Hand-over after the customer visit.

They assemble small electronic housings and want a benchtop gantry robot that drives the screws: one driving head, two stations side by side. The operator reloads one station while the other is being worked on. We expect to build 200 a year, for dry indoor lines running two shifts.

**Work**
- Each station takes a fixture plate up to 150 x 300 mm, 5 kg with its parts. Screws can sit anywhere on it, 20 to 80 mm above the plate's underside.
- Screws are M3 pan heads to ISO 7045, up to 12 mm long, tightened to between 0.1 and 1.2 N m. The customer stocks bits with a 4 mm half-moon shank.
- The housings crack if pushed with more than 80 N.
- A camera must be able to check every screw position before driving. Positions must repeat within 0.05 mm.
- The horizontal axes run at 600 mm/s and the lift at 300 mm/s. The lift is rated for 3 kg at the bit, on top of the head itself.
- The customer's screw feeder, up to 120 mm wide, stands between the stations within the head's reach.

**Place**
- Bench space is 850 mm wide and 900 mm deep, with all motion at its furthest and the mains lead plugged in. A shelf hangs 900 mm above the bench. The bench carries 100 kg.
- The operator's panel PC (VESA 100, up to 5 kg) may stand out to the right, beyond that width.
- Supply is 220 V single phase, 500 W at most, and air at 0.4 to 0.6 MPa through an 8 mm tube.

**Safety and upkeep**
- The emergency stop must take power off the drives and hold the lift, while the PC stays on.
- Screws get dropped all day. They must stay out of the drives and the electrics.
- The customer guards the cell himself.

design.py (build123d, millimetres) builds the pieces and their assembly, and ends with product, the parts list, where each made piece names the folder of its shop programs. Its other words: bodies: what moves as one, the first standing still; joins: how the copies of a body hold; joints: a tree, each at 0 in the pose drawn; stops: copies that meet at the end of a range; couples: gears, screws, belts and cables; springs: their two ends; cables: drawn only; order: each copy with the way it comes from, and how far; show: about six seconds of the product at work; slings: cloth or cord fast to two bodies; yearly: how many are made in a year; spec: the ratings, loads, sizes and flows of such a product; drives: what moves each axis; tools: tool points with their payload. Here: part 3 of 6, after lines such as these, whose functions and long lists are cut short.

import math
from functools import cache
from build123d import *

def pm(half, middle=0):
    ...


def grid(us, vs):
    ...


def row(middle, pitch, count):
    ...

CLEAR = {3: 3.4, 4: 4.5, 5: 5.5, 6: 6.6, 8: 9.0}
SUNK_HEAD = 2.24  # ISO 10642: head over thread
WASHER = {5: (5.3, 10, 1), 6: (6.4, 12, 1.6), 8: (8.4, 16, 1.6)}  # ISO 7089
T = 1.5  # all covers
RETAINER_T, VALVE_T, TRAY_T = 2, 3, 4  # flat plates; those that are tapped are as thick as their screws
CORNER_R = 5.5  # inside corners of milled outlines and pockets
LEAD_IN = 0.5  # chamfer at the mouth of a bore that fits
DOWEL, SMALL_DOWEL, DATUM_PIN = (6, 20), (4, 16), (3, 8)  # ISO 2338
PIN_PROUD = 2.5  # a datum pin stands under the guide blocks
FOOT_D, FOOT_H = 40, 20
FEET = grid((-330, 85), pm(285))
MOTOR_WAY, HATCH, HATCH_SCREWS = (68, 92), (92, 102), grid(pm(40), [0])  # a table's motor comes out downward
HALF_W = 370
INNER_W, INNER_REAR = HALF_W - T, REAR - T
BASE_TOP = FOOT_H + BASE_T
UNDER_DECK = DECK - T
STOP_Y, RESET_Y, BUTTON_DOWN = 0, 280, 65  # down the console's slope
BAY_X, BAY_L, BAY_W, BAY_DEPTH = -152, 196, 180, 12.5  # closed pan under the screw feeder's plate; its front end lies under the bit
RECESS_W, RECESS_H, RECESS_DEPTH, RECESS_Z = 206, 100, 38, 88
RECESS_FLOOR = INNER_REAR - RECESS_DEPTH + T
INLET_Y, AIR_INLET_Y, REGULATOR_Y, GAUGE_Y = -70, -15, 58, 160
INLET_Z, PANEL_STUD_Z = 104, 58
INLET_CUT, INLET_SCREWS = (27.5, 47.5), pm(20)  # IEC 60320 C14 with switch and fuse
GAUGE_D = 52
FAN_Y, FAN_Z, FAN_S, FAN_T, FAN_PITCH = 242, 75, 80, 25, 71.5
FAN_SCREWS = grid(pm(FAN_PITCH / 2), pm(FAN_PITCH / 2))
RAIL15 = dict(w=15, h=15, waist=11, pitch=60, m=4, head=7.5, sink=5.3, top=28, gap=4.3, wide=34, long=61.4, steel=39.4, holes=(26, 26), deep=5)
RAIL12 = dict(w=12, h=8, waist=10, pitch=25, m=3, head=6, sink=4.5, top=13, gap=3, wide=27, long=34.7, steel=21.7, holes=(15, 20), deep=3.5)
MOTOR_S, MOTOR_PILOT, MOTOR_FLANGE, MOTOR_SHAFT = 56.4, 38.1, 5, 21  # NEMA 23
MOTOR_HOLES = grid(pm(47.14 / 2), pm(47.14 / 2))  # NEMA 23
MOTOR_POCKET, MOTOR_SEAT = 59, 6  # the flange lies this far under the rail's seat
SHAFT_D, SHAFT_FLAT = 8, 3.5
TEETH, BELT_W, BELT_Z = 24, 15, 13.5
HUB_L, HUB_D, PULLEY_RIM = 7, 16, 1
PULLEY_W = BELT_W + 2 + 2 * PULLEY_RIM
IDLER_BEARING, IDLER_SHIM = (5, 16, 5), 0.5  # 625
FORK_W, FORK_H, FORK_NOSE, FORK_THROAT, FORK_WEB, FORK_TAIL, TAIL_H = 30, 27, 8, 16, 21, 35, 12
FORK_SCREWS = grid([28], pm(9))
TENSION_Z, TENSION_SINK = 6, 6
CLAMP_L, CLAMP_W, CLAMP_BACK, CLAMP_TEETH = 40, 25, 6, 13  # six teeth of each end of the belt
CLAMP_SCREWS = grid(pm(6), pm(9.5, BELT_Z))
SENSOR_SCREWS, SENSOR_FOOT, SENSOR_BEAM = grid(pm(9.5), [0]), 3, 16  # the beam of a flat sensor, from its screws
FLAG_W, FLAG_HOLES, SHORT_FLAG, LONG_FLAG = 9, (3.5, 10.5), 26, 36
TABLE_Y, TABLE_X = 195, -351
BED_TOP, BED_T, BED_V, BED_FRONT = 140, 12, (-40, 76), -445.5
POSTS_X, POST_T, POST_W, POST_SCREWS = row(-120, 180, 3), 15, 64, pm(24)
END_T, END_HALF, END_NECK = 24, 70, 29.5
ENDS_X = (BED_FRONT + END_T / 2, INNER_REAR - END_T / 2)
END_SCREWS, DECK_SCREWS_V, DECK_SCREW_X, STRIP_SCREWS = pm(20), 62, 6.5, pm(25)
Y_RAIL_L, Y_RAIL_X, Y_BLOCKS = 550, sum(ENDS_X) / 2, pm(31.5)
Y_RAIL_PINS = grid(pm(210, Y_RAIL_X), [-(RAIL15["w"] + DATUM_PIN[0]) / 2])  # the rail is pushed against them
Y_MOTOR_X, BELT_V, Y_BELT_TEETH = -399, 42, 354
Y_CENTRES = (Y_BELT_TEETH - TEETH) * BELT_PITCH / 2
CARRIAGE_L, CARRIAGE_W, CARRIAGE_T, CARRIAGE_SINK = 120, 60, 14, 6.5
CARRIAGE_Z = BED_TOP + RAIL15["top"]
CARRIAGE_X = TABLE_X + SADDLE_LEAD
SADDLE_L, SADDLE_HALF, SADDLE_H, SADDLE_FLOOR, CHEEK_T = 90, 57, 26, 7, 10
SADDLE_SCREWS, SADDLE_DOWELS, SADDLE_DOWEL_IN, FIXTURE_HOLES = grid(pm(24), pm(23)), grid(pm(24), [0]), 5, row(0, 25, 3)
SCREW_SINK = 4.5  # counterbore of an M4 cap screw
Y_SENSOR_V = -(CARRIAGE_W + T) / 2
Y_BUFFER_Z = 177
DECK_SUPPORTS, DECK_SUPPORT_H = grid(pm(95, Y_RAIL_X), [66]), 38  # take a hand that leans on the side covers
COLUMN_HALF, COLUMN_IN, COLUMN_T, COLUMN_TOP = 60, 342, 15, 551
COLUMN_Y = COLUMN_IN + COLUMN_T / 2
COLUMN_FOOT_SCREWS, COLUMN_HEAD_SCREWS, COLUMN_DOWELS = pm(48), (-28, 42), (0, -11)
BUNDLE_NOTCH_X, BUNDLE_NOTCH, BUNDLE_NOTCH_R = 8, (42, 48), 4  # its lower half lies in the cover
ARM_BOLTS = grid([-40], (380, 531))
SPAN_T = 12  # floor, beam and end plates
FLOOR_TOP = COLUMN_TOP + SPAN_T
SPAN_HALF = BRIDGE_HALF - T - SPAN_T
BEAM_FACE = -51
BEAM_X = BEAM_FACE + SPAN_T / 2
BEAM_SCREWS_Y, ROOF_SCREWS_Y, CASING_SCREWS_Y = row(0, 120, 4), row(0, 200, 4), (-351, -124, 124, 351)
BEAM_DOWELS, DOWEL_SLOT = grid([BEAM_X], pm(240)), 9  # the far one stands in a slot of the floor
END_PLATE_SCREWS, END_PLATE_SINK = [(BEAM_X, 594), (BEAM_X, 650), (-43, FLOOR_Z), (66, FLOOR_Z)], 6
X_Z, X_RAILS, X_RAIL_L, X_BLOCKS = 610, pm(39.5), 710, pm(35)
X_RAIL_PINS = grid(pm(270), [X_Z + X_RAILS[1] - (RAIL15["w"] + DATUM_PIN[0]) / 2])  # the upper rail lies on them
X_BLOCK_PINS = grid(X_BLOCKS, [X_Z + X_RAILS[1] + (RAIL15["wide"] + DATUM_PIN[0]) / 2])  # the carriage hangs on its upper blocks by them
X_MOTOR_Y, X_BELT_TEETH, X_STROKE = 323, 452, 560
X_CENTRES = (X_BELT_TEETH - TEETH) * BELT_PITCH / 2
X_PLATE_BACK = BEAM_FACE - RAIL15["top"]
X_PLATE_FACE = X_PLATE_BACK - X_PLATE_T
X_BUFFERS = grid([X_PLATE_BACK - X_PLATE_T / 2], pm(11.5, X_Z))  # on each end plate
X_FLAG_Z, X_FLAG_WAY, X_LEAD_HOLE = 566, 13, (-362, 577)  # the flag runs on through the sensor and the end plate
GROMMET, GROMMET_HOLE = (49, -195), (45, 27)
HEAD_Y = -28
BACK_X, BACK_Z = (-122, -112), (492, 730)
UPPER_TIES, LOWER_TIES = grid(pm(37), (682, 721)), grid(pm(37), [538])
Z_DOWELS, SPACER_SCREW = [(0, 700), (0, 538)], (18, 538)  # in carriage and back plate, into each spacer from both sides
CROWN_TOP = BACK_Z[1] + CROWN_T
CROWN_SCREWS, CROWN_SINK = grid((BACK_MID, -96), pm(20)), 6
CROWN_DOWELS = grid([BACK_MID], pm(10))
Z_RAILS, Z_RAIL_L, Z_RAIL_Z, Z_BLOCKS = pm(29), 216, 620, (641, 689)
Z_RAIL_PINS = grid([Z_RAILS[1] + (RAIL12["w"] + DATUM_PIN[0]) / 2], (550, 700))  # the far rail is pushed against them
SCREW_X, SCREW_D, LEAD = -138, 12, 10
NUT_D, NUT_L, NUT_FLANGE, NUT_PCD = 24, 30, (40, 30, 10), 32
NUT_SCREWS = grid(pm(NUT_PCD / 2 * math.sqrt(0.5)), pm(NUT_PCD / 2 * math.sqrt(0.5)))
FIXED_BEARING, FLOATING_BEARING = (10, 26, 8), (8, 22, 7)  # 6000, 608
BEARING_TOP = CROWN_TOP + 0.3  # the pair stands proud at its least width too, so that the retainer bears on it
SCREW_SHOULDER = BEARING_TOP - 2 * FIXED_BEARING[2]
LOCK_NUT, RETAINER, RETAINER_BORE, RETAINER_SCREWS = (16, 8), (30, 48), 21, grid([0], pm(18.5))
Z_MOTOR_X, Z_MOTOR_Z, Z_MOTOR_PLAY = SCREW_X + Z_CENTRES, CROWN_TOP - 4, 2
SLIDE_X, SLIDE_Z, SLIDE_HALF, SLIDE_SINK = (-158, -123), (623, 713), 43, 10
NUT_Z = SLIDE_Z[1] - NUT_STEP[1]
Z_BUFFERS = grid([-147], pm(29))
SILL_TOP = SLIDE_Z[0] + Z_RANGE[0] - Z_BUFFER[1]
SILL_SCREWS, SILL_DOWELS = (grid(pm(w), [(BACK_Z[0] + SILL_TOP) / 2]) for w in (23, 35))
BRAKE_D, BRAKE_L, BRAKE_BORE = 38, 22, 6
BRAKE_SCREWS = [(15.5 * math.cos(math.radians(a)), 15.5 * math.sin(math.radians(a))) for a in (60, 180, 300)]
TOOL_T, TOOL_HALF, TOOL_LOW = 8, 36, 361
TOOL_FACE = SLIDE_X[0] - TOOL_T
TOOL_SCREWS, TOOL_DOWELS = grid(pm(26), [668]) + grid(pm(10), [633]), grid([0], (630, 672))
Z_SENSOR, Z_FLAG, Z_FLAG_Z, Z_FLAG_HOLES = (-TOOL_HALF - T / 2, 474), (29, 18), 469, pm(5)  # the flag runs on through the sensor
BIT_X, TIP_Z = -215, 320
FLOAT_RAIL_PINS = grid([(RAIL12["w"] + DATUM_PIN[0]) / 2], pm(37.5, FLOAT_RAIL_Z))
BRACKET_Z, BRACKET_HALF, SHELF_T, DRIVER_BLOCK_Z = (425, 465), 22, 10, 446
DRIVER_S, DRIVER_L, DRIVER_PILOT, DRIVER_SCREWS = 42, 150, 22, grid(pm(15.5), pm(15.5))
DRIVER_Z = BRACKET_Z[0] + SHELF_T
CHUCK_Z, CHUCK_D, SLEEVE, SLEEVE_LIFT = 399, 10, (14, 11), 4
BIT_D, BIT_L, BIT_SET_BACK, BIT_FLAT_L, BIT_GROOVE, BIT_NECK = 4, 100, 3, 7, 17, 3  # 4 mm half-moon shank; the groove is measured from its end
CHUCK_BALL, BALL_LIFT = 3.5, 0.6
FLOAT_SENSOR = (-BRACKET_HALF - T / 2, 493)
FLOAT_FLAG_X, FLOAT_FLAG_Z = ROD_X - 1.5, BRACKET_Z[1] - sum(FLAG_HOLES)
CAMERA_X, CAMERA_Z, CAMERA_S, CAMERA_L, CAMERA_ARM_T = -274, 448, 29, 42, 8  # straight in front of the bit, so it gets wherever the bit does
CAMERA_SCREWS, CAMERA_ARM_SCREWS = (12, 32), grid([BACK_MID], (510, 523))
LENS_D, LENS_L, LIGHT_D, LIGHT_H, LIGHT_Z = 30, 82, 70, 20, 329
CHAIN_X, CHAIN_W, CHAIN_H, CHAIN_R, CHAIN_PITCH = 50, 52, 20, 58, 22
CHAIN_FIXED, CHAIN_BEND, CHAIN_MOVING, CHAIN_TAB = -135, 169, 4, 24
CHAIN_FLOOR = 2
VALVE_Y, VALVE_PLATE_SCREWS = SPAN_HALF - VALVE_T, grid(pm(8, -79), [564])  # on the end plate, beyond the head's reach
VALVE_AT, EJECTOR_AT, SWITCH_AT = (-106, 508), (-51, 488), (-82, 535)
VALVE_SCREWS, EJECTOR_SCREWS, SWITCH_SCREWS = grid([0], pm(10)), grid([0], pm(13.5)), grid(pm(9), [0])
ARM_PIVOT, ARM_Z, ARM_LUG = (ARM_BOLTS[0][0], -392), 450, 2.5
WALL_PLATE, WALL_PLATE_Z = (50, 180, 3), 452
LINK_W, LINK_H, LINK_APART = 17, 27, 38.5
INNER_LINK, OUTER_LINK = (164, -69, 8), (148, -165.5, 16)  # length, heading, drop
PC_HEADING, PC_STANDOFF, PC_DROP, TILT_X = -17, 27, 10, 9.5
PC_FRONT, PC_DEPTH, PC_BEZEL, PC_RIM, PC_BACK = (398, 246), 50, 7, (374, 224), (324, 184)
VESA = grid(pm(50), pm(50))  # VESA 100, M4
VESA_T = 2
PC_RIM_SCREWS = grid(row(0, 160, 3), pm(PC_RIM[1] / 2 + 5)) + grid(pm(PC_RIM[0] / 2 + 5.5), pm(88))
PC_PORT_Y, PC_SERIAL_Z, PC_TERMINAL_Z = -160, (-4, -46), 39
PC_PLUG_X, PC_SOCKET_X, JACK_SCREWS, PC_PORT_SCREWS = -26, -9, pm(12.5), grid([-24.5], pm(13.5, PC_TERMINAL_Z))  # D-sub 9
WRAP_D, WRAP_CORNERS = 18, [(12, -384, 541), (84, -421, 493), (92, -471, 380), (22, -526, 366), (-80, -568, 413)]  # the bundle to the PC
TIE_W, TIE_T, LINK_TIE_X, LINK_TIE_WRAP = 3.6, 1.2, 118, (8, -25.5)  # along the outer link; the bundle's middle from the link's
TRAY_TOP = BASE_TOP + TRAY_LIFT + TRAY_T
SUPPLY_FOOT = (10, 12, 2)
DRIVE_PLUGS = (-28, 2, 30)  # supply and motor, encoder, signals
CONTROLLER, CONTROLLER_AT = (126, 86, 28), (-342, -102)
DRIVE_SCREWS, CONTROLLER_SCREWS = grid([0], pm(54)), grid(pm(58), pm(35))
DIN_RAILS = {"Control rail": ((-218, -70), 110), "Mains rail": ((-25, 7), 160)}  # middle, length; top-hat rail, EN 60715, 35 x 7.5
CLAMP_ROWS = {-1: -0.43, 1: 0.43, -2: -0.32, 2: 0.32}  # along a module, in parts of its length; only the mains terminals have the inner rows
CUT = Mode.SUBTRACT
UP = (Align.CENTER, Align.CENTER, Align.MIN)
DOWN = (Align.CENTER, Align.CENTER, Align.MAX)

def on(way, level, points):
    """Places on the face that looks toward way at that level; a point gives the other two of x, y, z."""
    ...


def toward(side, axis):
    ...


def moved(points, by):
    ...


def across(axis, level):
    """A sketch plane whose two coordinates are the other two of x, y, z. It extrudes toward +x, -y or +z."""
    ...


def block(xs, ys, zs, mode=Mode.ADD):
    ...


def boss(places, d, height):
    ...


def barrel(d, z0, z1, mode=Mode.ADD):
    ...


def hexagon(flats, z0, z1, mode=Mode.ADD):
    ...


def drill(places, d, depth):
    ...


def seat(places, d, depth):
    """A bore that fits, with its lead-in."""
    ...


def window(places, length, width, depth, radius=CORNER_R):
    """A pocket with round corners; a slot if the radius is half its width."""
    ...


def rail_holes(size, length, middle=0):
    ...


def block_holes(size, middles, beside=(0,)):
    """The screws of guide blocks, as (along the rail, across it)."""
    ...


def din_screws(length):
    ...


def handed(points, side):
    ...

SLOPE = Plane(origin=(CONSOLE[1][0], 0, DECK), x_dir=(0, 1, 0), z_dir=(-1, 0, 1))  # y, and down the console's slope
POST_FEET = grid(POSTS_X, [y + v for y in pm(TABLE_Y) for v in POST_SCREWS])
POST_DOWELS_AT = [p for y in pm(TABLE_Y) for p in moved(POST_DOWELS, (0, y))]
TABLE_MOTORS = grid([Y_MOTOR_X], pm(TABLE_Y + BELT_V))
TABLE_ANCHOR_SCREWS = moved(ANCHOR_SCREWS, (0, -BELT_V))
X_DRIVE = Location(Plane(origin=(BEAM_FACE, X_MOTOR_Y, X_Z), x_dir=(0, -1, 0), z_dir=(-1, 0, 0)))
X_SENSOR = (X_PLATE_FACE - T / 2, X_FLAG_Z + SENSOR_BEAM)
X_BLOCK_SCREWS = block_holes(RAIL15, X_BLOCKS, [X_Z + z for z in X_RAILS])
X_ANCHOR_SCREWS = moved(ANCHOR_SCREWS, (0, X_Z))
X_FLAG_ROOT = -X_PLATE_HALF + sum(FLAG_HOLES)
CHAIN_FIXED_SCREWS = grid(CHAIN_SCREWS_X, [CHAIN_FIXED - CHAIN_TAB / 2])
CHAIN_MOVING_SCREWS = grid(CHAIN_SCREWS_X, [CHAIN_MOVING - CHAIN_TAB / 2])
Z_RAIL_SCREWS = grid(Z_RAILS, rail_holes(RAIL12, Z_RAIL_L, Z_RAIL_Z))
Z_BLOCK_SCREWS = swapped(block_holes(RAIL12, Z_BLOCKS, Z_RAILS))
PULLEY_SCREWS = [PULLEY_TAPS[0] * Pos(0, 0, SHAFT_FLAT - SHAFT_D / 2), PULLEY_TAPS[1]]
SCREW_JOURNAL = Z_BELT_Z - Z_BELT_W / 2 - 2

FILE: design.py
def make_ball_screw():
    with BuildPart() as screw:
        barrel(SCREW_D, SILL_TOP, SCREW_SHOULDER)
        barrel(FIXED_BEARING[0], SCREW_SHOULDER, SCREW_JOURNAL)
        barrel(SHAFT_D, SCREW_JOURNAL, SCREW_JOURNAL + 20)
        barrel(FLOATING_BEARING[0] + 0.006, SILL_TOP - FLOATING_BEARING[2] - 1, SILL_TOP)
        barrel(BRAKE_BORE, BACK_Z[0] - 14, SILL_TOP)
        chamfer([screw.edges().sort_by(Axis.Z)[k] for k in (0, -1)], 0.5)
        block((SHAFT_FLAT, SHAFT_D), pm(SHAFT_D), (SCREW_JOURNAL + 8, SCREW_JOURNAL + 20), CUT)
        block((BRAKE_BORE / 2 - 0.5, BRAKE_BORE), pm(BRAKE_BORE), (BACK_Z[0] - 14, BACK_Z[0] - 2), CUT)
    return screw.part


def make_ball_nut():
    d, flats, height = NUT_FLANGE
    with BuildPart() as nut:
        barrel(d, 0, height)
        block(pm(flats / 2), pm(d), (0, height), Mode.INTERSECT)
        barrel(NUT_D, -NUT_L, 0)
        barrel(SCREW_D + 0.1, -NUT_L, height, CUT)
        drill(on("+Z", height, NUT_SCREWS), CLEAR[4], height)
    return nut.part


def make_brake():
    with BuildPart() as brake:
        barrel(BRAKE_D, 0, BRAKE_L)
        barrel(26, 2, 7, CUT)
        barrel(11, 0, BRAKE_L, CUT)
        drill(on("+Z", BRAKE_L, BRAKE_SCREWS), CLEAR[3], BRAKE_L)
    return brake.part


def make_brake_disc():
    with BuildPart() as disc:
        barrel(25, 2.1, 6.9)
        barrel(10, 2.1, 13)
        with BuildSketch():
            Circle(BRAKE_BORE / 2)
            with Locations((BRAKE_BORE - 0.5, 0)):
                Rectangle(BRAKE_BORE, BRAKE_BORE, mode=CUT)
        extrude(amount=13, mode=CUT)
    return disc.part


def make_slot_sensor():  # the flag passes along x
    with BuildPart() as sensor:
        block(pm(13), pm(6.7), (0, SENSOR_FOOT))
        block(pm(3), pm(6.7), (0, 22))
        block(pm(3), pm(2.5), (13, 22), CUT)
        drill(on("+Z", SENSOR_FOOT, SENSOR_SCREWS), CLEAR[3], SENSOR_FOOT)
    return sensor.part


def make_flat_sensor():  # the flag passes along z
    with BuildPart() as sensor:
        block(pm(13), pm(3), (0, SENSOR_FOOT))
        block(pm(6.5), (-3, SENSOR_BEAM + 3), (0, 7))
        block(pm(2.5), (SENSOR_BEAM - 6, SENSOR_BEAM + 3), (0, 7), CUT)
        drill(on("+Z", SENSOR_FOOT, SENSOR_SCREWS), CLEAR[3], SENSOR_FOOT)
    return sensor.part


def make_drag_chain():
    """Links with a crossbar inside and outside, and a bracket at each end; x = 0 at its middle, z = 0 under the lower run."""
    lower, upper, bend = CHAIN_BEND - CHAIN_FIXED, CHAIN_BEND - CHAIN_MOVING, math.pi * CHAIN_R
    count = round((lower + bend + upper) / CHAIN_PITCH)

    def along(s):
        turn = min(max(s - lower, 0), bend) / CHAIN_R
        y = CHAIN_BEND + min(s - lower, 0) - max(s - lower - bend, 0) + CHAIN_R * math.sin(turn)
        return Location((y, CHAIN_H / 2 + CHAIN_R * (1 - math.cos(turn))), math.degrees(turn))

    step = (lower + bend + upper) / count
    with BuildPart() as chain:
        with BuildLine() as spine:
            Line((CHAIN_FIXED, CHAIN_H / 2), (CHAIN_BEND, CHAIN_H / 2))
            ThreePointArc((CHAIN_BEND, CHAIN_H / 2), (CHAIN_BEND + CHAIN_R, CHAIN_H / 2 + CHAIN_R), (CHAIN_BEND, CHAIN_H / 2 + 2 * CHAIN_R))
            Line((CHAIN_BEND, CHAIN_H / 2 + 2 * CHAIN_R), (CHAIN_MOVING, CHAIN_H / 2 + 2 * CHAIN_R))
        with BuildSketch(across("X", -CHAIN_W / 2), across("X", CHAIN_W / 2 - 4)):
            trace(spine.line, CHAIN_H)
            with Locations(*[along(k * step) * Pos(0, v) for k in range(1, count) for v in pm(CHAIN_H / 2)]):
                Rectangle(1.5, 9, mode=CUT)
        extrude(amount=4)
        with BuildSketch(across("X", -CHAIN_W / 2 + 1)):
            with Locations(*[along((k + 0.5) * step) * Pos(0, v) for k in range(count) for v in pm(CHAIN_H / 2 - 1.4)]):
                Rectangle(13, 1.8)
        extrude(amount=CHAIN_W - 2)
        drill([p for side in (-1, 1) for p in on(toward(side, "X"), side * CHAIN_W / 2, [tuple(along(k * step).position)[:2] for k in range(1, count)])], 5, 0.8)
        for end, z, screws in ((CHAIN_FIXED, 0, CHAIN_FIXED_SCREWS), (CHAIN_MOVING, 2 * CHAIN_R, CHAIN_MOVING_SCREWS)):
            block(pm(CHAIN_W / 2), (end - CHAIN_TAB, end + 1), (z, z + CHAIN_H))
            block(pm(CHAIN_W / 2 - 4), (end - CHAIN_TAB, end + 1), (z + CHAIN_FLOOR, z + CHAIN_H), CUT)
            drill(on("+Z", z + CHAIN_FLOOR, moved(screws, (-CHAIN_X, 0))), CLEAR[4], CHAIN_FLOOR)
    return chain.part


# ================================================================ bought parts of the head
NOSE_L = 20
BIT_TOP = TIP_Z + BIT_SET_BACK + BIT_L
BALL_X, BALL_Z = (BIT_NECK + CHUCK_BALL) / 2 + 0.02, BIT_TOP - BIT_GROOVE


def make_screwdriver():
    with BuildPart() as driver:
        Box(DRIVER_S, DRIVER_S, DRIVER_L, align=UP)
        chamfer(driver.edges().filter_by(Axis.Z), 3)
        barrel(DRIVER_PILOT, -NOSE_L, 0)
        barrel(16, DRIVER_L, DRIVER_L + 12)
        barrel(10.1, -NOSE_L, 10, CUT)
        drill(on("-Z", 0, DRIVER_SCREWS), 4, 9)
    return driver.part


def make_spindle():  # with the socket of its quick chuck, 4 mm half-moon
    top = BIT_TOP - DRIVER_Z
    with BuildPart() as spindle:
        barrel(CHUCK_D, CHUCK_Z - DRIVER_Z, 9.9)
        seat(on("-Z", CHUCK_Z - DRIVER_Z, [(0, 0)]), BIT_D + 0.04, BIT_TOP - CHUCK_Z)
        block((0.02, BIT_D / 2 + 1), pm(BIT_D / 2 + 1), (top - BIT_FLAT_L + 0.5, top))  # the half-moon that drives
        drill(on("+X", CHUCK_D / 2, [(0, BALL_Z - DRIVER_Z)]), CHUCK_BALL + 0.05, CHUCK_D / 2)
    return spindle.part


def make_chuck_sleeve():
    with BuildPart() as sleeve:
        barrel(SLEEVE[0], 0, SLEEVE[1])
        chamfer(sleeve.edges().filter_by(GeomType.CIRCLE), LEAD_IN)
        barrel(CHUCK_D + 0.06, 0, SLEEVE[1], CUT)
        barrel(CHUCK_D + 0.1 + 2 * BALL_LIFT, 0, SLEEVE_LIFT + 1, CUT)
    return sleeve.part


def make_chuck_ball():
    with BuildPart() as ball:
        Sphere(CHUCK_BALL / 2)
    return ball.part


def make_bit():
    with BuildPart() as bit:
        Cone(0.4, BIT_D / 2, 3, align=UP)
        barrel(BIT_D, 3, BIT_L)
        for x, y in grid(pm(1), pm(1)):  # the cross of the tip
            block((0.35 * x, 3 * x), (0.35 * y, 3 * y), (0, 5), CUT)
        block((0, BIT_D), pm(BIT_D), (BIT_L - BIT_FLAT_L, BIT_L), CUT)
        with Locations((0, 0, BIT_L - BIT_GROOVE)):
            Torus(BALL_X, BALL_X - BIT_NECK / 2, mode=CUT)
    return bit.part


def make_tube_fitting(m, flats, length):
    with BuildPart() as fitting:
        hexagon(flats, 0, length / 2)
        barrel(flats - 1, 0, length)
        barrel(m, -3.5, 0)
        barrel(m / 2, -3.5, length, CUT)
        barrel(flats - 4, length / 3, length, CUT)
    return fitting.part


CAMERA_TAPS = on("+Y", CAMERA_S / 2, grid([0], CAMERA_SCREWS))


def make_camera():
    with BuildPart() as camera:
        Box(CAMERA_S, CAMERA_S, CAMERA_L, align=UP)
        chamfer(camera.edges().filter_by(Axis.Z), 1)
        block(pm(7), pm(6), (CAMERA_L, CAMERA_L + 16))  # network plug
        barrel(LENS_D, -LENS_L, 0)
        for z in (-20, -45):  # iris and focus rings
            barrel(LENS_D + 2.5, z - 10, z)
        barrel(27, -LENS_L, 4 - LENS_L, CUT)
        drill(CAMERA_TAPS, 3, 5)
    return camera.part


LIGHT_NECK = CAMERA_Z - LENS_L - LIGHT_Z


def make_ring_light():
    with BuildPart() as light:
        barrel(LIGHT_D, 0, LIGHT_H)
        chamfer(light.edges().filter_by(GeomType.CIRCLE), 1.5)
        barrel(LENS_D + 4, LIGHT_H, LIGHT_NECK)
        barrel(27, LIGHT_NECK, LIGHT_NECK + 3)
        barrel(23, 0, LIGHT_NECK + 3, CUT)
        Cone(LIGHT_D / 2 - 4, 12, 12, align=UP, mode=CUT)
    return light.part


AIR_T, EJECTOR_T, VALVE_FITTING_L = 22, 30, 12
VALVE_PORT = on("+X", 11, [(5, AIR_T / 2)])


def make_valve():
    with BuildPart() as valve:
        block(pm(11), pm(15), (0, AIR_T))
        block((-13, -11), pm(6), pm(6, AIR_T / 2))
        block((-39, -13), pm(15.5), (0, AIR_T))  # coil
        drill(on("+Z", AIR_T, VALVE_SCREWS), CLEAR[3], AIR_T)
        drill(VALVE_PORT, 8, 6)
    return valve.part


def make_ejector():
    with BuildPart() as ejector:
        block(pm(8), pm(20), (0, EJECTOR_T))
        chamfer(ejector.edges().filter_by(Axis.Z), 1)
        drill(on("+Z", EJECTOR_T, EJECTOR_SCREWS), CLEAR[4], EJECTOR_T)
        drill(on("+Z", EJECTOR_T, [(0, 0)]), 4, 8)  # exhaust
    return ejector.part


def make_vacuum_switch():
    with BuildPart() as switch:
        block(pm(13), pm(10), (0, AIR_T))
        fillet(switch.edges().filter_by(Axis.Z), 3)
        drill(on("+Z", AIR_T, SWITCH_SCREWS), CLEAR[3], AIR_T)
    return switch.part


# ================================================================ bought panel fittings: the panel's outside is z = 0
def make_bulkhead(m, flats, tube):
    with BuildPart() as union:
        hexagon(flats, 0, 4)
        barrel(m - 1, 4, 11)
        barrel(m, -14, 0)
        barrel(tube, -14, 11, CUT)
    return union.part


def make_round_socket():
    with BuildPart() as socket:
        hexagon(14, 0, 2.5)
        barrel(12, -12, 7)
        barrel(9.6, 0, 7, CUT)
        boss(on("+Z", 0, grid(pm(1.9), pm(1.9))), 1, 5)
    return socket.part


def make_lamp():
    with BuildPart() as lamp:
        Cone(8.5, 6.5, 2, align=UP)
        barrel(12, -16, 0)
    return lamp.part


def make_push_button():
    with BuildPart() as button:
        Cone(11, 9.5, 2, align=UP)
        barrel(15.5, 0.5, 2, CUT)
        barrel(14.5, 0, 2.2)
        barrel(19, -16, 0)
        barrel(16, -30, -16)
    return button.part


def make_stop_body():
    with BuildPart() as body:
        barrel(29.5, 0, 11)
        barrel(22, -13, 0)
        barrel(18, -19, 17)
        for x in pm(4):  # the two contact blocks
            block(pm(3.8, x), pm(7.5), (-47, -19))
    return body.part


def make_stop_head():
    with BuildPart() as head:
        barrel(40, 17, 32)
        fillet(head.edges().sort_by(Axis.Z)[-1], 7)
    return head.part


def make_regulator():
    with BuildPart() as regulator:
        block(pm(20), pm(20), (-42, -T))
        barrel(30, -T, 9)
        barrel(27, 9, 38)
        fillet(regulator.edges().sort_by(Axis.Z)[-1], 3)
        with PolarLocations(14.2, 12):  # the knob's grip
            barrel(3, 14, 38, CUT)
        drill(REGULATOR_PORT, 10, 9)
    return regulator.part


REGULATOR_PORT = on("+Y", 20, [(0, -30)])
BRANCH_Z, BRANCH_L = 12, 18


def make_manifold():  # one branch to the valve, one to each side's feeder
    branches = on("+X", BRANCH_L, [(0, BRANCH_Z)]) + on("-X", -BRANCH_L, [(0, BRANCH_Z)]) + on("+Y", BRANCH_L, [(0, BRANCH_Z)])
    with BuildPart() as manifold:
        barrel(10, -7, 0)
        hexagon(14, 0, 5)
        barrel(13, 5, BRANCH_Z + 7)
        boss([branch * Pos(0, 0, -BRANCH_L) for branch in branches], 10, BRANCH_L)
        for branch, tube in zip(branches, (4, 4, 6)):
            drill([branch], tube, BRANCH_L)
        barrel(6.5, -7, BRANCH_Z + 4, CUT)
    return manifold.part


def make_blanking_plug():
    with BuildPart() as plug:
        barrel(4, -12, 0)
        barrel(6, 0, 10)
    return plug.part


def make_gauge():
    with BuildPart() as gauge:
        Cone(30, 28, 4, align=UP)
        barrel(GAUGE_D, -22, 0)
        barrel(12, -34, -22)
        barrel(48, 0, 4, CUT)
    return gauge.part


def make_gauge_dial():
    with BuildPart() as dial:
        barrel(48, 0, 1)
        window([Rot(0, 0, a) * Pos(19, 0, 1) for a in row(90, 27, 11)], 5, 0.8, 0.4)
        block(pm(0.6), (-5, 17), (1, 2))
        barrel(5, 1, 2.5)
    return dial.part


INLET_SOCKET = (0, -13.5)


def make_mains_inlet():
    with BuildPart() as inlet:
        block(pm(13.5), pm(23.5), (-24, 0))
        block(pm(15.5), pm(25.75), (0, 3))
        fillet(inlet.edges().filter_by(Axis.Z), 1.5)
        block(pm(25), pm(5), (0, 3))
        block(pm(10), pm(6.5, 14), (3, 7))  # rocker
        block(pm(11), pm(3, 2), (3, 4))  # fuse drawer
        block(pm(11.5), pm(8, INLET_SOCKET[1]), (-15, 3), CUT)
        drill(on("+Z", 3, grid(INLET_SCREWS, [0])), CLEAR[3], 3)
        with Locations(*on("+Z", 3, grid(INLET_SCREWS, [0]))):
            Cone(0.5, SUNK_HEAD * 1.5, SUNK_HEAD * 1.5 - 0.5, align=DOWN, mode=CUT)
    return inlet.part


def make_mains_plug():
    with BuildPart() as plug:
        block(pm(11.52), pm(8.02), (-15, 4))
        block(pm(13), pm(9), (4, 30))
        fillet(plug.edges().filter_by(Axis.Z).group_by(Axis.Z)[-1], 4)
        with Locations((0, 0, 30)):
            Cone(7.5, 5, 24, align=UP)
        for z in row(42, 5, 4):
            barrel(15.5 - (z - 30) / 4.5, z, z + 2)
    return plug.part


def make_fan_frame():
    with BuildPart() as frame:
        block(pm(FAN_S / 2), pm(FAN_S / 2), (-FAN_T, 0))
        fillet(frame.edges().filter_by(Axis.Z), 4)
        barrel(FAN_S - 3.6, -FAN_T, 0, CUT)
        block(pm(FAN_S / 2 - 1), pm(1.5), (-3, 0))
        block(pm(1.5), pm(FAN_S / 2 - 1), (-3, 0))
        barrel(35, -4, 0)
        drill(on("+Z", 0, FAN_SCREWS), 4.3, FAN_T)
    return frame.part


def make_fan_rotor():
    with BuildPart() as rotor:
        barrel(35, 2 - FAN_T, -4)
        with Locations(*[Rot(0, 0, k * 360 / 7) * Pos(25, 0, -14) * Rot(50, 0, 0) for k in range(7)]):
            Box(22, 19, 1.2)
    return rotor.part


def rubber_edge(hole, radius, outer_lip):
    for lip, z, height in ((1, -T - 1.5, 1.5), (0, -T, T), (outer_lip, 0, 1.5)):
        with BuildSketch(across("Z", z)) as section:
            RectangleRounded(*(s + 2 * lip for s in hole), radius + lip)
            RectangleRounded(*(s - 3 for s in hole), radius - 1.5, mode=CUT)
        extrude(section.sketch, amount=height)


def make_grommet():
    with BuildPart() as grommet:
        rubber_edge(GROMMET_HOLE, CORNER_R, 2)
    return grommet.part


def make_edge_grommet():
    with BuildPart() as grommet:
        rubber_edge(BUNDLE_NOTCH, BUNDLE_NOTCH_R, 1)
        block(pm(BUNDLE_NOTCH[0]), (-1, BUNDLE_NOTCH[1]), pm(5), CUT)
    return grommet.part


def make_cable_tie(bundle):  # drawn up, it bites into the bundle
    with BuildPart() as tie:
        barrel(bundle - 1 + 2 * TIE_T, *pm(TIE_W / 2))
        block((bundle / 2 - 0.5, bundle / 2 + 4.1), pm(3.2), pm(3.1))
        barrel(bundle - 1, -3.1, 3.1, CUT)
    return tie.part


def make_link_tie():  # round the outer link and the bundle under it
    (y, z), half, radius = LINK_TIE_WRAP, LINK_H / 2 + 0.4, WRAP_D / 2 - 0.5
    with BuildSketch(across("X", -TIE_W / 2)) as held:
        Polygon((-LINK_W / 2, half), (-LINK_W / 2, -half), (y - 0.9 * radius, z - 0.4 * radius), (y + 0.95 * radius, z + 0.3 * radius), (LINK_W / 2, half), align=None)
        with Locations((y, z)):
            Circle(radius)
    with BuildPart() as tie:
        with BuildSketch(across("X", -TIE_W / 2)):
            add(held.sketch_local)
            offset(amount=TIE_T)
            add(held.sketch_local, mode=CUT)
        extrude(amount=TIE_W)
        block(pm(3.1), pm(3.2), (half, half + 4.6))
    return tie.part


def make_ferrite():
    with BuildPart() as ferrite:
        barrel(15, *pm(11))
        fillet(ferrite.edges().filter_by(GeomType.CIRCLE), 2)
        barrel(4.8, *pm(11), CUT)
    return ferrite.part


# ================================================================ bought electrics
def make_supply(spec):
    length, width, height = spec["size"]
    with BuildPart() as supply:
        block((-length / 2, length / 2 - 17), pm(width / 2), (0, height))
        block(pm(length / 2), pm(width / 2), (0, 8))
        block((length / 2 - 15, length / 2 - 2), pm(spec["ends"] * 4.75), (8, 20))
        boss(on("+Z", 20, grid([length / 2 - 8], row(0, 9.5, spec["ends"]))), 6, 2)
        window(on("+Z", height, grid(row(-10, length / 3, 2), row(0, 8, 9))), length / 4, 3, 1)
        with Locations(*spec["feet"]):
            Box(*SUPPLY_FOOT, align=UP)
        drill(on("+Z", SUPPLY_FOOT[2], spec["feet"]), CLEAR[4], SUPPLY_FOOT[2])
    return supply.part


def make_drive(size):
    width, length, height = size
    with BuildPart() as drive:
        block(pm(width / 2), pm(length / 2), (0, 3))
        block(pm(width / 2), pm(length / 2 - 10), (3, height - 10))
        for z in row(height / 2 - 3, 8, 6):  # cooling fins
            block((width / 2 - 7, width / 2), pm(length / 2), pm(2.5, z), CUT)
        for y in DRIVE_PLUGS:
            block((-10, 0), pm(12, y), (height - 10, height))
        drill(on("+Z", 3, DRIVE_SCREWS), CLEAR[4], 3)
    return drive.part


def make_controller():
    length, width, height = CONTROLLER
    with BuildPart() as controller:
        block(pm(length / 2), pm(width / 2), (0, 3))
        block(pm(length / 2 - 10), pm(width / 2), (3, height - 8))
        for x in row(0, 26, 4):
            block(pm(11, x), (width / 2 - 13, width / 2 - 3), (height - 8, height))
        block(pm(30), (3 - width / 2, 13 - width / 2), (height - 8, height))
        drill(on("+Z", 3, CONTROLLER_SCREWS), CLEAR[4], 3)
    return controller.part


def make_din_rail(length):
    with BuildPart() as rail:
        block(pm(length / 2), pm(13.5), (0, 7.5))
        block(pm(length / 2), pm(17.5), (6.5, 7.5))
        block(pm(length / 2), pm(12.5), (1, 7.5), CUT)
        drill(on("+Z", 1, din_screws(length)), CLEAR[4], 1)
    return rail.part


def make_din_module(width, length, height, poles, rows=(-1, 1)):
    with BuildPart() as module:
        block(pm(width / 2), pm(length / 2), (4.5, height * 0.7))
        block(pm(width / 2), pm(length / 4), (4.5, height))
        block(pm(width / 2), pm(17.5), (6.5, 7.5), CUT)
        block(pm(width / 2), pm(16), (0, 7.5), CUT)
        if poles:
            drill(on("+Z", height * 0.7, grid(row(0, width / poles, poles), [length * CLAMP_ROWS[k] for k in rows])), 3.5, 4)
    return module.part


# ================================================================ the panel PC and its arm, bought
def link(length, drop, z):
    """A flat tube that falls by drop between its two pivots."""
    top = [(-10, z), (14, z), (length - 14, z - drop), (length + 10, z - drop)]
    with BuildSketch(Plane.XZ) as side:
        Polygon(*[(x, h - LINK_H / 2) for x, h in top], *[(x, h + LINK_H / 2) for x, h in top[::-1]], align=None)
    extrude(side.sketch, amount=LINK_W / 2, both=True)


def make_wall_plate():
    width, height, thick = WALL_PLATE
    back, middle = -HALF_W - ARM_PIVOT[1], WALL_PLATE_Z - ARM_Z
    with BuildPart() as plate:
        with BuildSketch(across("Y", back)):
            with Locations((0, middle)):
                RectangleRounded(width, height, 12)
            with Locations(*grid([0], pm(LINK_APART))):
                Rectangle(22, LINK_H - 3, mode=CUT)
            Rectangle(22, 2 * LINK_APART - LINK_H - 2 * ARM_LUG - 1, mode=CUT)
        extrude(amount=thick)
        for x in pm(width / 2 - 5):  # stiffening beads
            block(pm(3, x), (back - thick - 2.5, back - thick), pm(height / 2 - 14, middle))
        for z in pm(LINK_APART):
            for lug in pm((LINK_H + ARM_LUG) / 2, z):
                block(pm(10), (0, back - 1), pm(ARM_LUG / 2, lug))
                barrel(20, *pm(ARM_LUG / 2, lug))
            barrel(8, *pm(LINK_H / 2, z))
            hexagon(10, z + LINK_H / 2 + ARM_LUG, z + LINK_H / 2 + ARM_LUG + 3)
            hexagon(10, z - LINK_H / 2 - ARM_LUG - 4, z - LINK_H / 2 - ARM_LUG)
        drill(on("-Y", back - thick, [(0, ARM_BOLTS[0][1] - ARM_Z)]), CLEAR[6], thick)
        window([p * Rot(0, 0, 90) for p in on("-Y", back - thick, [(0, ARM_BOLTS[1][1] - ARM_Z + 3)])], 32, CLEAR[6], thick)  # open at the top
    return plate.part


def make_inner_links():
    length, heading, drop = INNER_LINK
    with BuildPart() as links:
        for z in pm(LINK_APART):
            link(length, drop, z)
        barrel(8.05, *pm(LINK_APART + LINK_H), CUT)
        with Locations((length, 0, -drop)):
            barrel(8, *pm(LINK_APART))
            barrel(14, LINK_H / 2, LINK_APART)
            barrel(14, -LINK_APART, -LINK_H / 2)
            barrel(10, LINK_APART, LINK_APART + LINK_H / 2 + 6)
    return links.part


def make_outer_link():
    length, heading, drop = OUTER_LINK
    with BuildPart() as outer:
        link(length, drop, 0)
        drill(on("+Z", LINK_H, grid((0, length), [0])), 8.05, 3 * LINK_H)
    return outer.part


TILT_HALF = 15


def make_tilt_head():
    half, axle = LINK_H / 2 + ARM_LUG, TILT_X - PC_STANDOFF
    with BuildPart() as head:
        block((-16, 10), pm(11), pm(half))
        block((-13.5, 10), pm(11), pm(LINK_H / 2), CUT)
        barrel(8, -half - 3, half + 6)
        boss(on("+Y", -TILT_HALF, [(axle, 0)]), 8, 2 * TILT_HALF)
        boss(on("+Y", -TILT_HALF - 3, [(axle, 0)]), 5, 2 * TILT_HALF + 6)
        boss(on("+Y", TILT_HALF + ARM_LUG, [(axle, 0)]) + on("-Y", -TILT_HALF - ARM_LUG, [(axle, 0)]), 8, 3)
    return head.part

def make_vesa_plate():
    with BuildPart() as plate:
        with BuildSketch(Plane.YZ):
            Rectangle(111, 111)
            with Locations(*VESA):
                Circle(11)
            with PolarLocations(78.6, 4):
                Circle(47, mode=CUT)
        extrude(amount=VESA_T)
        with BuildSketch(across("Y", -TILT_HALF), across("Y", TILT_HALF + ARM_LUG)):
            Polygon((1, PC_DROP - 27), (10, PC_DROP - 20), (14, PC_DROP - 6), (14, PC_DROP + 6), (10, PC_DROP + 18), (1, PC_DROP + 21), align=None)
            with Locations((TILT_X, PC_DROP)):
                Circle(2.525, mode=CUT)
        extrude(amount=ARM_LUG)
        with BuildSketch(across("X", VESA_T)):  # stiffening beads
            with Locations(*grid(pm(23), [0])):
                SlotOverall(32, 4, rotation=90)
        extrude(amount=1.5, taper=30)
        drill(on("+X", VESA_T, VESA + grid(pm(37.5), pm(37.5))), CLEAR[4], VESA_T)  # VESA 100 and 75
    return plate.part


PC_STEP = PC_BEZEL - PC_DEPTH
DISPLAY, PANE, PANE_T, TAPE_T = (344, 194), (360, 210), 1.8, 0.8  # 15.6 inch, under a cover glass on foam tape
BEZEL_TAPS = on("+X", PC_STEP - 2, PC_RIM_SCREWS)
PORT_TAPS = on("-Y", PC_PORT_Y, grid([PC_PLUG_X], [z + v for z in PC_SERIAL_Z for v in JACK_SCREWS]) + PC_PORT_SCREWS)


def make_pc_bezel():
    with BuildPart() as bezel:
        with BuildSketch(across("X", -PC_DEPTH)):
            RectangleRounded(*PC_FRONT, 9)
        extrude(amount=PC_BEZEL - 2)
        block((-PC_DEPTH, PANE_T + TAPE_T - PC_DEPTH), *[pm(side / 2 + 1.5) for side in PANE], CUT)
        drill(BEZEL_TAPS, 3, 4.5)
    return bezel.part


def make_pc_screen():
    with BuildPart() as screen:
        block((-PC_DEPTH, PANE_T - PC_DEPTH), *[pm(side / 2) for side in PANE])
    return screen.part


def make_pc_tape():
    bed = (PANE_T - PC_DEPTH, PANE_T + TAPE_T - PC_DEPTH)
    with BuildPart() as tape:
        block(bed, *[pm(side / 2) for side in PANE])
        block(bed, *[pm(side / 2) for side in DISPLAY], CUT)
    return tape.part


def make_pc_housing():
    shoulder = PC_STEP + 5
    rise, run = -shoulder, (PC_RIM[1] - PC_BACK[1]) / 2
    with BuildPart() as housing:
        with BuildSketch(across("X", PC_STEP - 2)):
            RectangleRounded(PC_FRONT[0] - 3, PC_FRONT[1] - 3, 8)
        extrude(amount=2)
        block((PC_STEP, shoulder), pm(PC_RIM[0] / 2), pm(PC_RIM[1] / 2))
        with BuildSketch(across("X", shoulder)):
            Rectangle(*PC_RIM)
        with BuildSketch(across("X", 0)):
            Rectangle(*PC_BACK)
        loft()
        for side in (-1, 1):  # bays for the side ports
            block((shoulder, 0), (side * PC_PORT_Y, -side * PC_RIM[0]), (-68, 66), CUT)
        block((shoulder, 0), (-118, 70), (-PC_RIM[1], 2 - PC_BACK[1] / 2), CUT)  # bay for the lower ports
        top, bottom = (Plane(origin=(shoulder / 2, 0, s * (PC_BACK[1] + run) / 2), x_dir=(0, 1, 0), z_dir=(run, 0, s * rise)).location for s in (1, -1))
        near = Plane(origin=(shoulder / 2, -(PC_BACK[0] + PC_RIM[0]) / 4, 0), x_dir=(0, 0, 1), z_dir=((PC_RIM[0] - PC_BACK[0]) / 2, -rise, 0)).location
        drill([top * Pos(u, v) for k, v in enumerate(row(0, 7, 5)) for u in row(0, 10, 31 - k % 2)]
              + [bottom * Pos(u, v) for k, v in enumerate(row(0, 7, 4)) for u in row(-140, 10, 4 - k % 2) + row(118, 10, 8 - k % 2)]
              + [near * Pos(u + du, v) for u in pm(80) for du, v in [(0, 0), *grid(pm(7), pm(5)), *grid([0], pm(10))]]
              + on("+X", 0, [(u, z) for z, count in zip(row(59, 6.5, 6), (5, 8, 9, 10, 9, 6)) for u in row(0, 7, count)]), 3.2, 2)
        drill(on("+X", PC_STEP, PC_RIM_SCREWS), CLEAR[3], 2)
        drill(on("+X", 0, VESA), 4, 10)
        drill(PORT_TAPS, 3, 7)
        for z in PC_SERIAL_Z:
            block(pm(6, PC_SOCKET_X), (PC_PORT_Y, PC_PORT_Y + 2), pm(15.5, z), CUT)
        block(pm(5, PC_SOCKET_X), (PC_PORT_Y, PC_PORT_Y + 5), pm(12.5, PC_TERMINAL_Z), CUT)
    return housing.part


def make_pc_terminal():
    with BuildPart() as terminal:
        block(pm(5), pm(12.5), (-5, 14))
        block(pm(4), pm(14), (0, 4))
        drill(on("+Z", 14, grid([0], row(0, 5, 5))), 3, 5)
    return terminal.part


def make_serial_socket():  # D-sub 9 with pins, between two jack posts
    with BuildPart() as socket:
        block(pm(6), pm(15.5), (-2, 0))
        with BuildSketch() as shell:
            Trapezoid(18, 9, 80, rotation=90)
            fillet(shell.vertices(), 2)
            offset(amount=-0.5, mode=CUT)
        extrude(amount=6)
        boss(on("+Z", 0, grid([1.4], row(0, 2.8, 5)) + grid([-1.4], row(0, 2.8, 4))), 1, 5)
        boss(on("+Z", 0, grid([0], JACK_SCREWS)), 5, 5)
        drill(on("+Z", 5, grid([0], JACK_SCREWS)), 2.4, 4)
    return socket.part


def make_serial_plug():  # D-sub 9, with its two jack screws
    with BuildPart() as plug:
        block(pm(7.5), pm(16), (0, 18))
        block(pm(7), pm(9.5), (18, 38))
        fillet(plug.edges().filter_by(Axis.Z), 2.5)
        barrel(9, 38, 50)
        boss(on("+Z", 18, grid([0], JACK_SCREWS)), 5, 20)
        boss(on("-Z", 0, grid([0], JACK_SCREWS)), 3, 4)
    return plug.part


# ================================================================ where each copy stands
SIDES = (-1, 1)
TABLES = [Pos(0, side * TABLE_Y, BED_TOP) for side in SIDES]
SLEDS = [Pos(CARRIAGE_X, side * TABLE_Y, CARRIAGE_Z) * Rot(0, 0, 90 + 90 * side) for side in SIDES]
ENDS = [table * Pos(x, 0) * Rot(0, 0, turn) for table in TABLES for x, turn in zip(ENDS_X, (180, 0))]
DRIVES = [Pos(Y_MOTOR_X, side * (TABLE_Y + BELT_V), BED_TOP) for side in SIDES] + [X_DRIVE]  # near table, far table, X
IDLERS = [drive * Pos(centres, 0) for drive, centres in zip(DRIVES, (Y_CENTRES, Y_CENTRES, X_CENTRES))]
CLAMPS = [sled * Pos(0, -BELT_V, -RAIL15["top"]) for sled in SLEDS] + [X_DRIVE * Pos(X_MOTOR_Y - HEAD_Y, 0)]
HEAD = Pos(0, HEAD_Y, 0)
SCREW = HEAD * Pos(SCREW_X, 0)
BIT = HEAD * Pos(BIT_X, 0)
Z_MOTOR = HEAD * Pos(Z_MOTOR_X, 0, Z_MOTOR_Z)
BRAKE = SCREW * Pos(0, 0, BACK_Z[0]) * Rot(180, 0, 0)
CAMERA = HEAD * Pos(CAMERA_X, 0)
BAY = Pos(BAY_X, 0, UNDER_DECK - BAY_DEPTH)
RECESS = on("+X", RECESS_FLOOR - T, [(0, RECESS_Z)])[0]
INLET, AIR_INLET, REGULATOR = on("+X", RECESS_FLOOR, [(INLET_Y, INLET_Z), (AIR_INLET_Y, RECESS_Z), (REGULATOR_Y, RECESS_Z)])
FANS = on("+X", INNER_REAR, grid(pm(FAN_Y), [FAN_Z]))
VALVE, SWITCH, EJECTOR = on("-Y", VALVE_Y, [VALVE_AT, SWITCH_AT]) + on("-Y", COLUMN_IN, [EJECTOR_AT])
STOP = SLOPE.location * Pos(STOP_Y, BUTTON_DOWN)
SHOULDER_PIVOT = Pos(*ARM_PIVOT, ARM_Z)
INNER = SHOULDER_PIVOT * Rot(0, 0, INNER_LINK[1])
OUTER = INNER * Pos(INNER_LINK[0], 0, -INNER_LINK[2]) * Rot(0, 0, OUTER_LINK[1] - INNER_LINK[1])
TILT = OUTER * Pos(OUTER_LINK[0], 0, -OUTER_LINK[2]) * Rot(0, 0, PC_HEADING - OUTER_LINK[1])
PC = TILT * Pos(-PC_STANDOFF, 0, -PC_DROP)
RAILS = {name: Pos(*at, TRAY_TOP) for name, (at, length) in DIN_RAILS.items()}


def under(frames, places):
    """The places, as they lie in each of the frames."""
    return [frame * place for frame in (frames if isinstance(frames, list) else [frames]) for place in places]


def raised(places, height):
    return [place * Pos(0, 0, height) for place in places]


def behind(places):
    """On the inside of the sheet whose outside the places lie on."""
    return [place * Pos(0, 0, -T) * Rot(180, 0, 0) for place in places]


def both_sides(level, points):
    return on("-Y", -level, points) + on("+Y", level, points)


def between(a, b, part):
    """That part of the way from a to b, looking along it, with x upward."""
    way = (Vector(b) - Vector(a)).normalized()
    return Location(Plane(origin=Vector(a) * (1 - part) + Vector(b) * part, x_dir=Vector(0, 0, 1) - way * way.Z, z_dir=way))


def pinned(places, pin, proud=None):
    """Pins that stand so far out of the faces that the places lie on; else by half."""
    return raised(places, (proud or pin[1] / 2) - pin[1])


def side_by_side(rail, *modules):
    """Modules clipped on a top-hat rail, about its middle."""
    widths = [module[0] for module in modules]
    return [RAILS[rail] * Pos(sum(widths[:k]) + (width - sum(widths)) / 2, 0) for k, width in enumerate(widths)]


def upright(x, points):
    """Rails and blocks that run along z on a face that looks toward the front."""
    return [Location(Plane(origin=(x, HEAD_Y + w, z), x_dir=(0, 0, 1), z_dir=(-1, 0, 0))) for w, z in points]


AT = {}
AT["Foot"] = on("-Z", FOOT_H, FEET)
AT["Motor hatch"] = on("-Z", FOOT_H, TABLE_MOTORS)
AT["Hatch screw"] = under(AT["Motor hatch"], on("+Z", T, HATCH_SCREWS))
AT["Post dowel"] = pinned(on("-Z", BASE_TOP, POST_DOWELS_AT) + on("+Z", BED_TOP - BED_T, POST_DOWELS_AT), DOWEL)
AT["Bed post"] = on("+Z", BASE_TOP, grid(POSTS_X, pm(TABLE_Y)))
AT["Post screw"] = on("-Z", FOOT_H, POST_FEET)
AT["Bed screw"] = under(TABLES, on("+Z", -6.5, grid(POSTS_X, POST_SCREWS)))
AT["End block"] = ENDS
AT["End block screw"] = under(ENDS, on("-Z", -BED_T, grid([0], END_SCREWS)))
AT["Table buffer"] = under(ENDS, on("-X", -END_T / 2, [(0, Y_BUFFER_Z - BED_TOP)]))
AT["Table rail pin"] = pinned(under(TABLES, on("+Z", 0, Y_RAIL_PINS)), DATUM_PIN, PIN_PROUD)
AT["Deck support"] = [place for table, side in zip(TABLES, SIDES) for place in under(table, on("+Z", 0, handed(DECK_SUPPORTS, side)))]
AT["Table rail"] = under(TABLES, [Pos(Y_RAIL_X, 0)])
AT["Table rail screw"] = under(AT["Table rail"], on("+Z", RAIL15["h"] - RAIL15["sink"], grid(rail_holes(RAIL15, Y_RAIL_L), [0])))
AT["Table guide block"] = under(TABLES, [Pos(CARRIAGE_X + x, 0) for x in Y_BLOCKS])
AT["Table carriage"] = SLEDS
AT["Table block screw"] = under(SLEDS, on("+Z", CARRIAGE_T - CARRIAGE_SINK, block_holes(RAIL15, Y_BLOCKS)))
AT["Saddle"] = on("+Z", CARRIAGE_Z + CARRIAGE_T, grid([TABLE_X], pm(TABLE_Y)))
AT["Saddle dowel"] = pinned(under(SLEDS, on("+Z", CARRIAGE_T, SADDLE_DOWELS)), SMALL_DOWEL, SADDLE_DOWEL_IN)
AT["Saddle screw, thread lock"] = under(SLEDS, on("+Z", CARRIAGE_T + SADDLE_FLOOR - SCREW_SINK, SADDLE_SCREWS))
AT["Table flag"] = under(SLEDS, [Location(Plane(origin=(0, CARRIAGE_W / 2, CARRIAGE_T), x_dir=(0, 0, -1), z_dir=(0, 1, 0)))])
AT["Axis motor"] = AT["Axis motor shaft"] = raised(DRIVES, -MOTOR_SEAT)
AT["Axis motor screw"] = under(AT["Axis motor"], on("-Z", -MOTOR_FLANGE, MOTOR_HOLES))
AT["Drive pulley"] = raised(DRIVES, BELT_Z - PULLEY_W / 2 - HUB_L)
AT["Pulley set screw, thread lock"] = under(AT["Drive pulley"], PULLEY_SCREWS)
AT["Idler fork"] = IDLERS
AT["Idler pin"] = raised(IDLERS, 0.5)
AT["Idler"] = raised(IDLERS, BELT_Z - PULLEY_W / 2)
AT["Idler bearing inner ring"] = AT["Idler bearing outer ring"] = under(AT["Idler"], [Pos(0, 0, 0), Pos(0, 0, PULLEY_W - IDLER_BEARING[2])])
AT["Idler shim"] = under(AT["Idler"], [Pos(0, 0, -IDLER_SHIM), Pos(0, 0, PULLEY_W)])
AT["Idler sleeve"] = raised(AT["Idler"], IDLER_BEARING[2])
AT["Fork screw"] = under(IDLERS, on("+Z", TAIL_H, FORK_SCREWS))
AT["Tension screw, thread lock"] = on("+X", INNER_REAR - TENSION_SINK, grid(pm(TABLE_Y + BELT_V), [BED_TOP + TENSION_Z])) + on("-Y", TENSION_SINK - SPAN_HALF - SPAN_T,
    [(BEAM_FACE - TENSION_Z, X_Z)])
AT["Table belt"] = raised(DRIVES[:2], BELT_Z - BELT_W / 2)
AT["Belt anchor"] = AT["Belt clamp"] = CLAMPS
AT["Clamp screw, thread lock"] = under(CLAMPS, on("-Y", CLAMP_BACK, CLAMP_SCREWS))
AT["Anchor screw"] = under(SLEDS, on("+Z", CARRIAGE_T - CARRIAGE_SINK, TABLE_ANCHOR_SCREWS)) + under(HEAD, on("-X", X_PLATE_FACE + SCREW_SINK, X_ANCHOR_SCREWS))
AT["Slot sensor"] = (on("+Z", BED_TOP, grid([CARRIAGE_X], pm(TABLE_Y + Y_SENSOR_V)))
                     + upright(BACK_X[0], [Z_SENSOR]) + upright(TOOL_FACE, [FLOAT_SENSOR]))  # home of both tables and Z; the driver's float
AT["Sensor screw"] = under(AT["Slot sensor"], on("+Z", SENSOR_FOOT, SENSOR_SCREWS))
AT["X sensor"] = on("+Y", -SPAN_HALF, [X_SENSOR])
AT["X sensor screw"] = under(AT["X sensor"], on("+Z", SENSOR_FOOT, SENSOR_SCREWS))
AT["Long flag"] = under(HEAD, [Location(Plane(origin=(X_PLATE_FACE, X_FLAG_ROOT, X_FLAG_Z), x_dir=(0, -1, 0), z_dir=(-1, 0, 0))),
                               Location(Plane(origin=(FLOAT_FLAG_X, -BRACKET_HALF, FLOAT_FLAG_Z), x_dir=(0, 0, 1), z_dir=(0, -1, 0)))])
Z_FLAG_AT = HEAD * on("-Y", -TOOL_HALF, [(TOOL_FACE, Z_FLAG_Z)])[0]
AT["Flag screw, thread lock"] = under(AT["Table flag"] + AT["Long flag"], on("+Z", T, grid(FLAG_HOLES, [0]))) + under(Z_FLAG_AT, on("+Z", T, grid([TOOL_T / 2], Z_FLAG_HOLES)))

AT["Column dowel"] = pinned(on("-Z", BASE_TOP, grid(COLUMN_DOWELS[:1], pm(COLUMN_Y))) + on("+Z", COLUMN_TOP, grid(COLUMN_DOWELS[1:], pm(COLUMN_Y))), DOWEL)
AT["Beam dowel"] = pinned(on("-Z", FLOOR_TOP, BEAM_DOWELS), DOWEL)
AT["Column washer"] = on("-Z", FOOT_H, grid(COLUMN_FOOT_SCREWS, pm(COLUMN_Y))) + on("+Z", FLOOR_TOP, grid(COLUMN_HEAD_SCREWS, pm(COLUMN_Y)))
AT["Column screw"] = raised(AT["Column washer"], WASHER[8][2])
AT["Beam screw"] = on("-Z", COLUMN_TOP, grid([BEAM_X], BEAM_SCREWS_Y))
AT["End plate screw"] = both_sides(SPAN_HALF + SPAN_T - END_PLATE_SINK, END_PLATE_SCREWS)
AT["X rail"] = under(X_DRIVE, [Pos(X_MOTOR_Y, z) for z in X_RAILS])
AT["X rail screw"] = under(AT["X rail"], on("+Z", RAIL15["h"] - RAIL15["sink"], grid(rail_holes(RAIL15, X_RAIL_L), [0])))
AT["X guide block"] = under(AT["X rail"], [Pos(y - HEAD_Y, 0) for y in X_BLOCKS])
AT["X block screw"] = under(HEAD, on("-X", X_PLATE_FACE + SCREW_SINK, X_BLOCK_SCREWS))
AT["X rail pin"] = pinned(on("-X", BEAM_FACE, X_RAIL_PINS), DATUM_PIN, PIN_PROUD)
AT["X block pin"] = pinned(under(HEAD, on("+X", X_PLATE_BACK, X_BLOCK_PINS)), DATUM_PIN, PIN_PROUD)
AT["X buffer"] = on("+Y", -SPAN_HALF, X_BUFFERS) + on("-Y", SPAN_HALF, X_BUFFERS)

AT["Tie screw"] = under(HEAD, on("+X", X_PLATE_BACK, UPPER_TIES + LOWER_TIES))
AT["Carriage dowel"] = pinned(under(HEAD, on("-X", X_PLATE_FACE, Z_DOWELS)), DOWEL)
AT["Spacer dowel"] = pinned(under(HEAD, on("+X", BACK_X[1], Z_DOWELS)), DOWEL)
AT["Spacer screw"] = under(HEAD, on("+X", X_PLATE_FACE - CROWN_SINK, [SPACER_SCREW]))
AT["Crown dowel"] = pinned(under(HEAD, on("+Z", BACK_Z[1], CROWN_DOWELS)), SMALL_DOWEL)
AT["Sill dowel"] = under(HEAD, on("+X", BACK_X[1] - SMALL_DOWEL[1], SILL_DOWELS))
AT["Z rail pin"] = pinned(under(HEAD, on("-X", BACK_X[0], Z_RAIL_PINS)), DATUM_PIN, PIN_PROUD)
AT["Tool plate dowel"] = pinned(under(HEAD, on("-X", SLIDE_X[0], TOOL_DOWELS)), SMALL_DOWEL, TOOL_T - 1)
AT["Float rail pin"] = pinned(under(HEAD, on("-X", TOOL_FACE, FLOAT_RAIL_PINS)), DATUM_PIN, PIN_PROUD)
AT["Crown screw"] = under(HEAD, on("+Z", CROWN_TOP - CROWN_SINK, CROWN_SCREWS))
AT["Sill screw"] = under(HEAD, on("+X", BACK_X[1] - 5.5, SILL_SCREWS))
AT["Z rail"] = upright(BACK_X[0], grid(Z_RAILS, [Z_RAIL_Z]))
AT["Z rail screw"] = under(HEAD, on("-X", BACK_X[0] - RAIL12["h"] + RAIL12["sink"], Z_RAIL_SCREWS))
AT["Z guide block"] = upright(BACK_X[0], grid(Z_RAILS, Z_BLOCKS))
AT["Z block screw"] = under(HEAD, on("-X", SLIDE_X[0] + SLIDE_SINK, Z_BLOCK_SCREWS))
AT["Z buffer"] = under(HEAD, on("-Z", BACK_Z[1], Z_BUFFERS) + on("+Z", SILL_TOP, Z_BUFFERS))
AT["Nut screw"] = under(SCREW, on("+Z", NUT_Z + NUT_FLANGE[2], NUT_SCREWS))
AT["Fixed bearing inner ring"] = AT["Fixed bearing outer ring"] = under(SCREW, [Pos(0, 0, BEARING_TOP - k * FIXED_BEARING[2]) for k in (2, 1)])
FLOATING = SCREW * Pos(0, 0, SILL_TOP - FLOATING_BEARING[2])
AT["Retainer screw, thread lock"] = under(SCREW, on("+Z", BEARING_TOP + RETAINER_T, RETAINER_SCREWS))
AT["Brake screw"] = under(BRAKE, on("+Z", BRAKE_L, BRAKE_SCREWS))
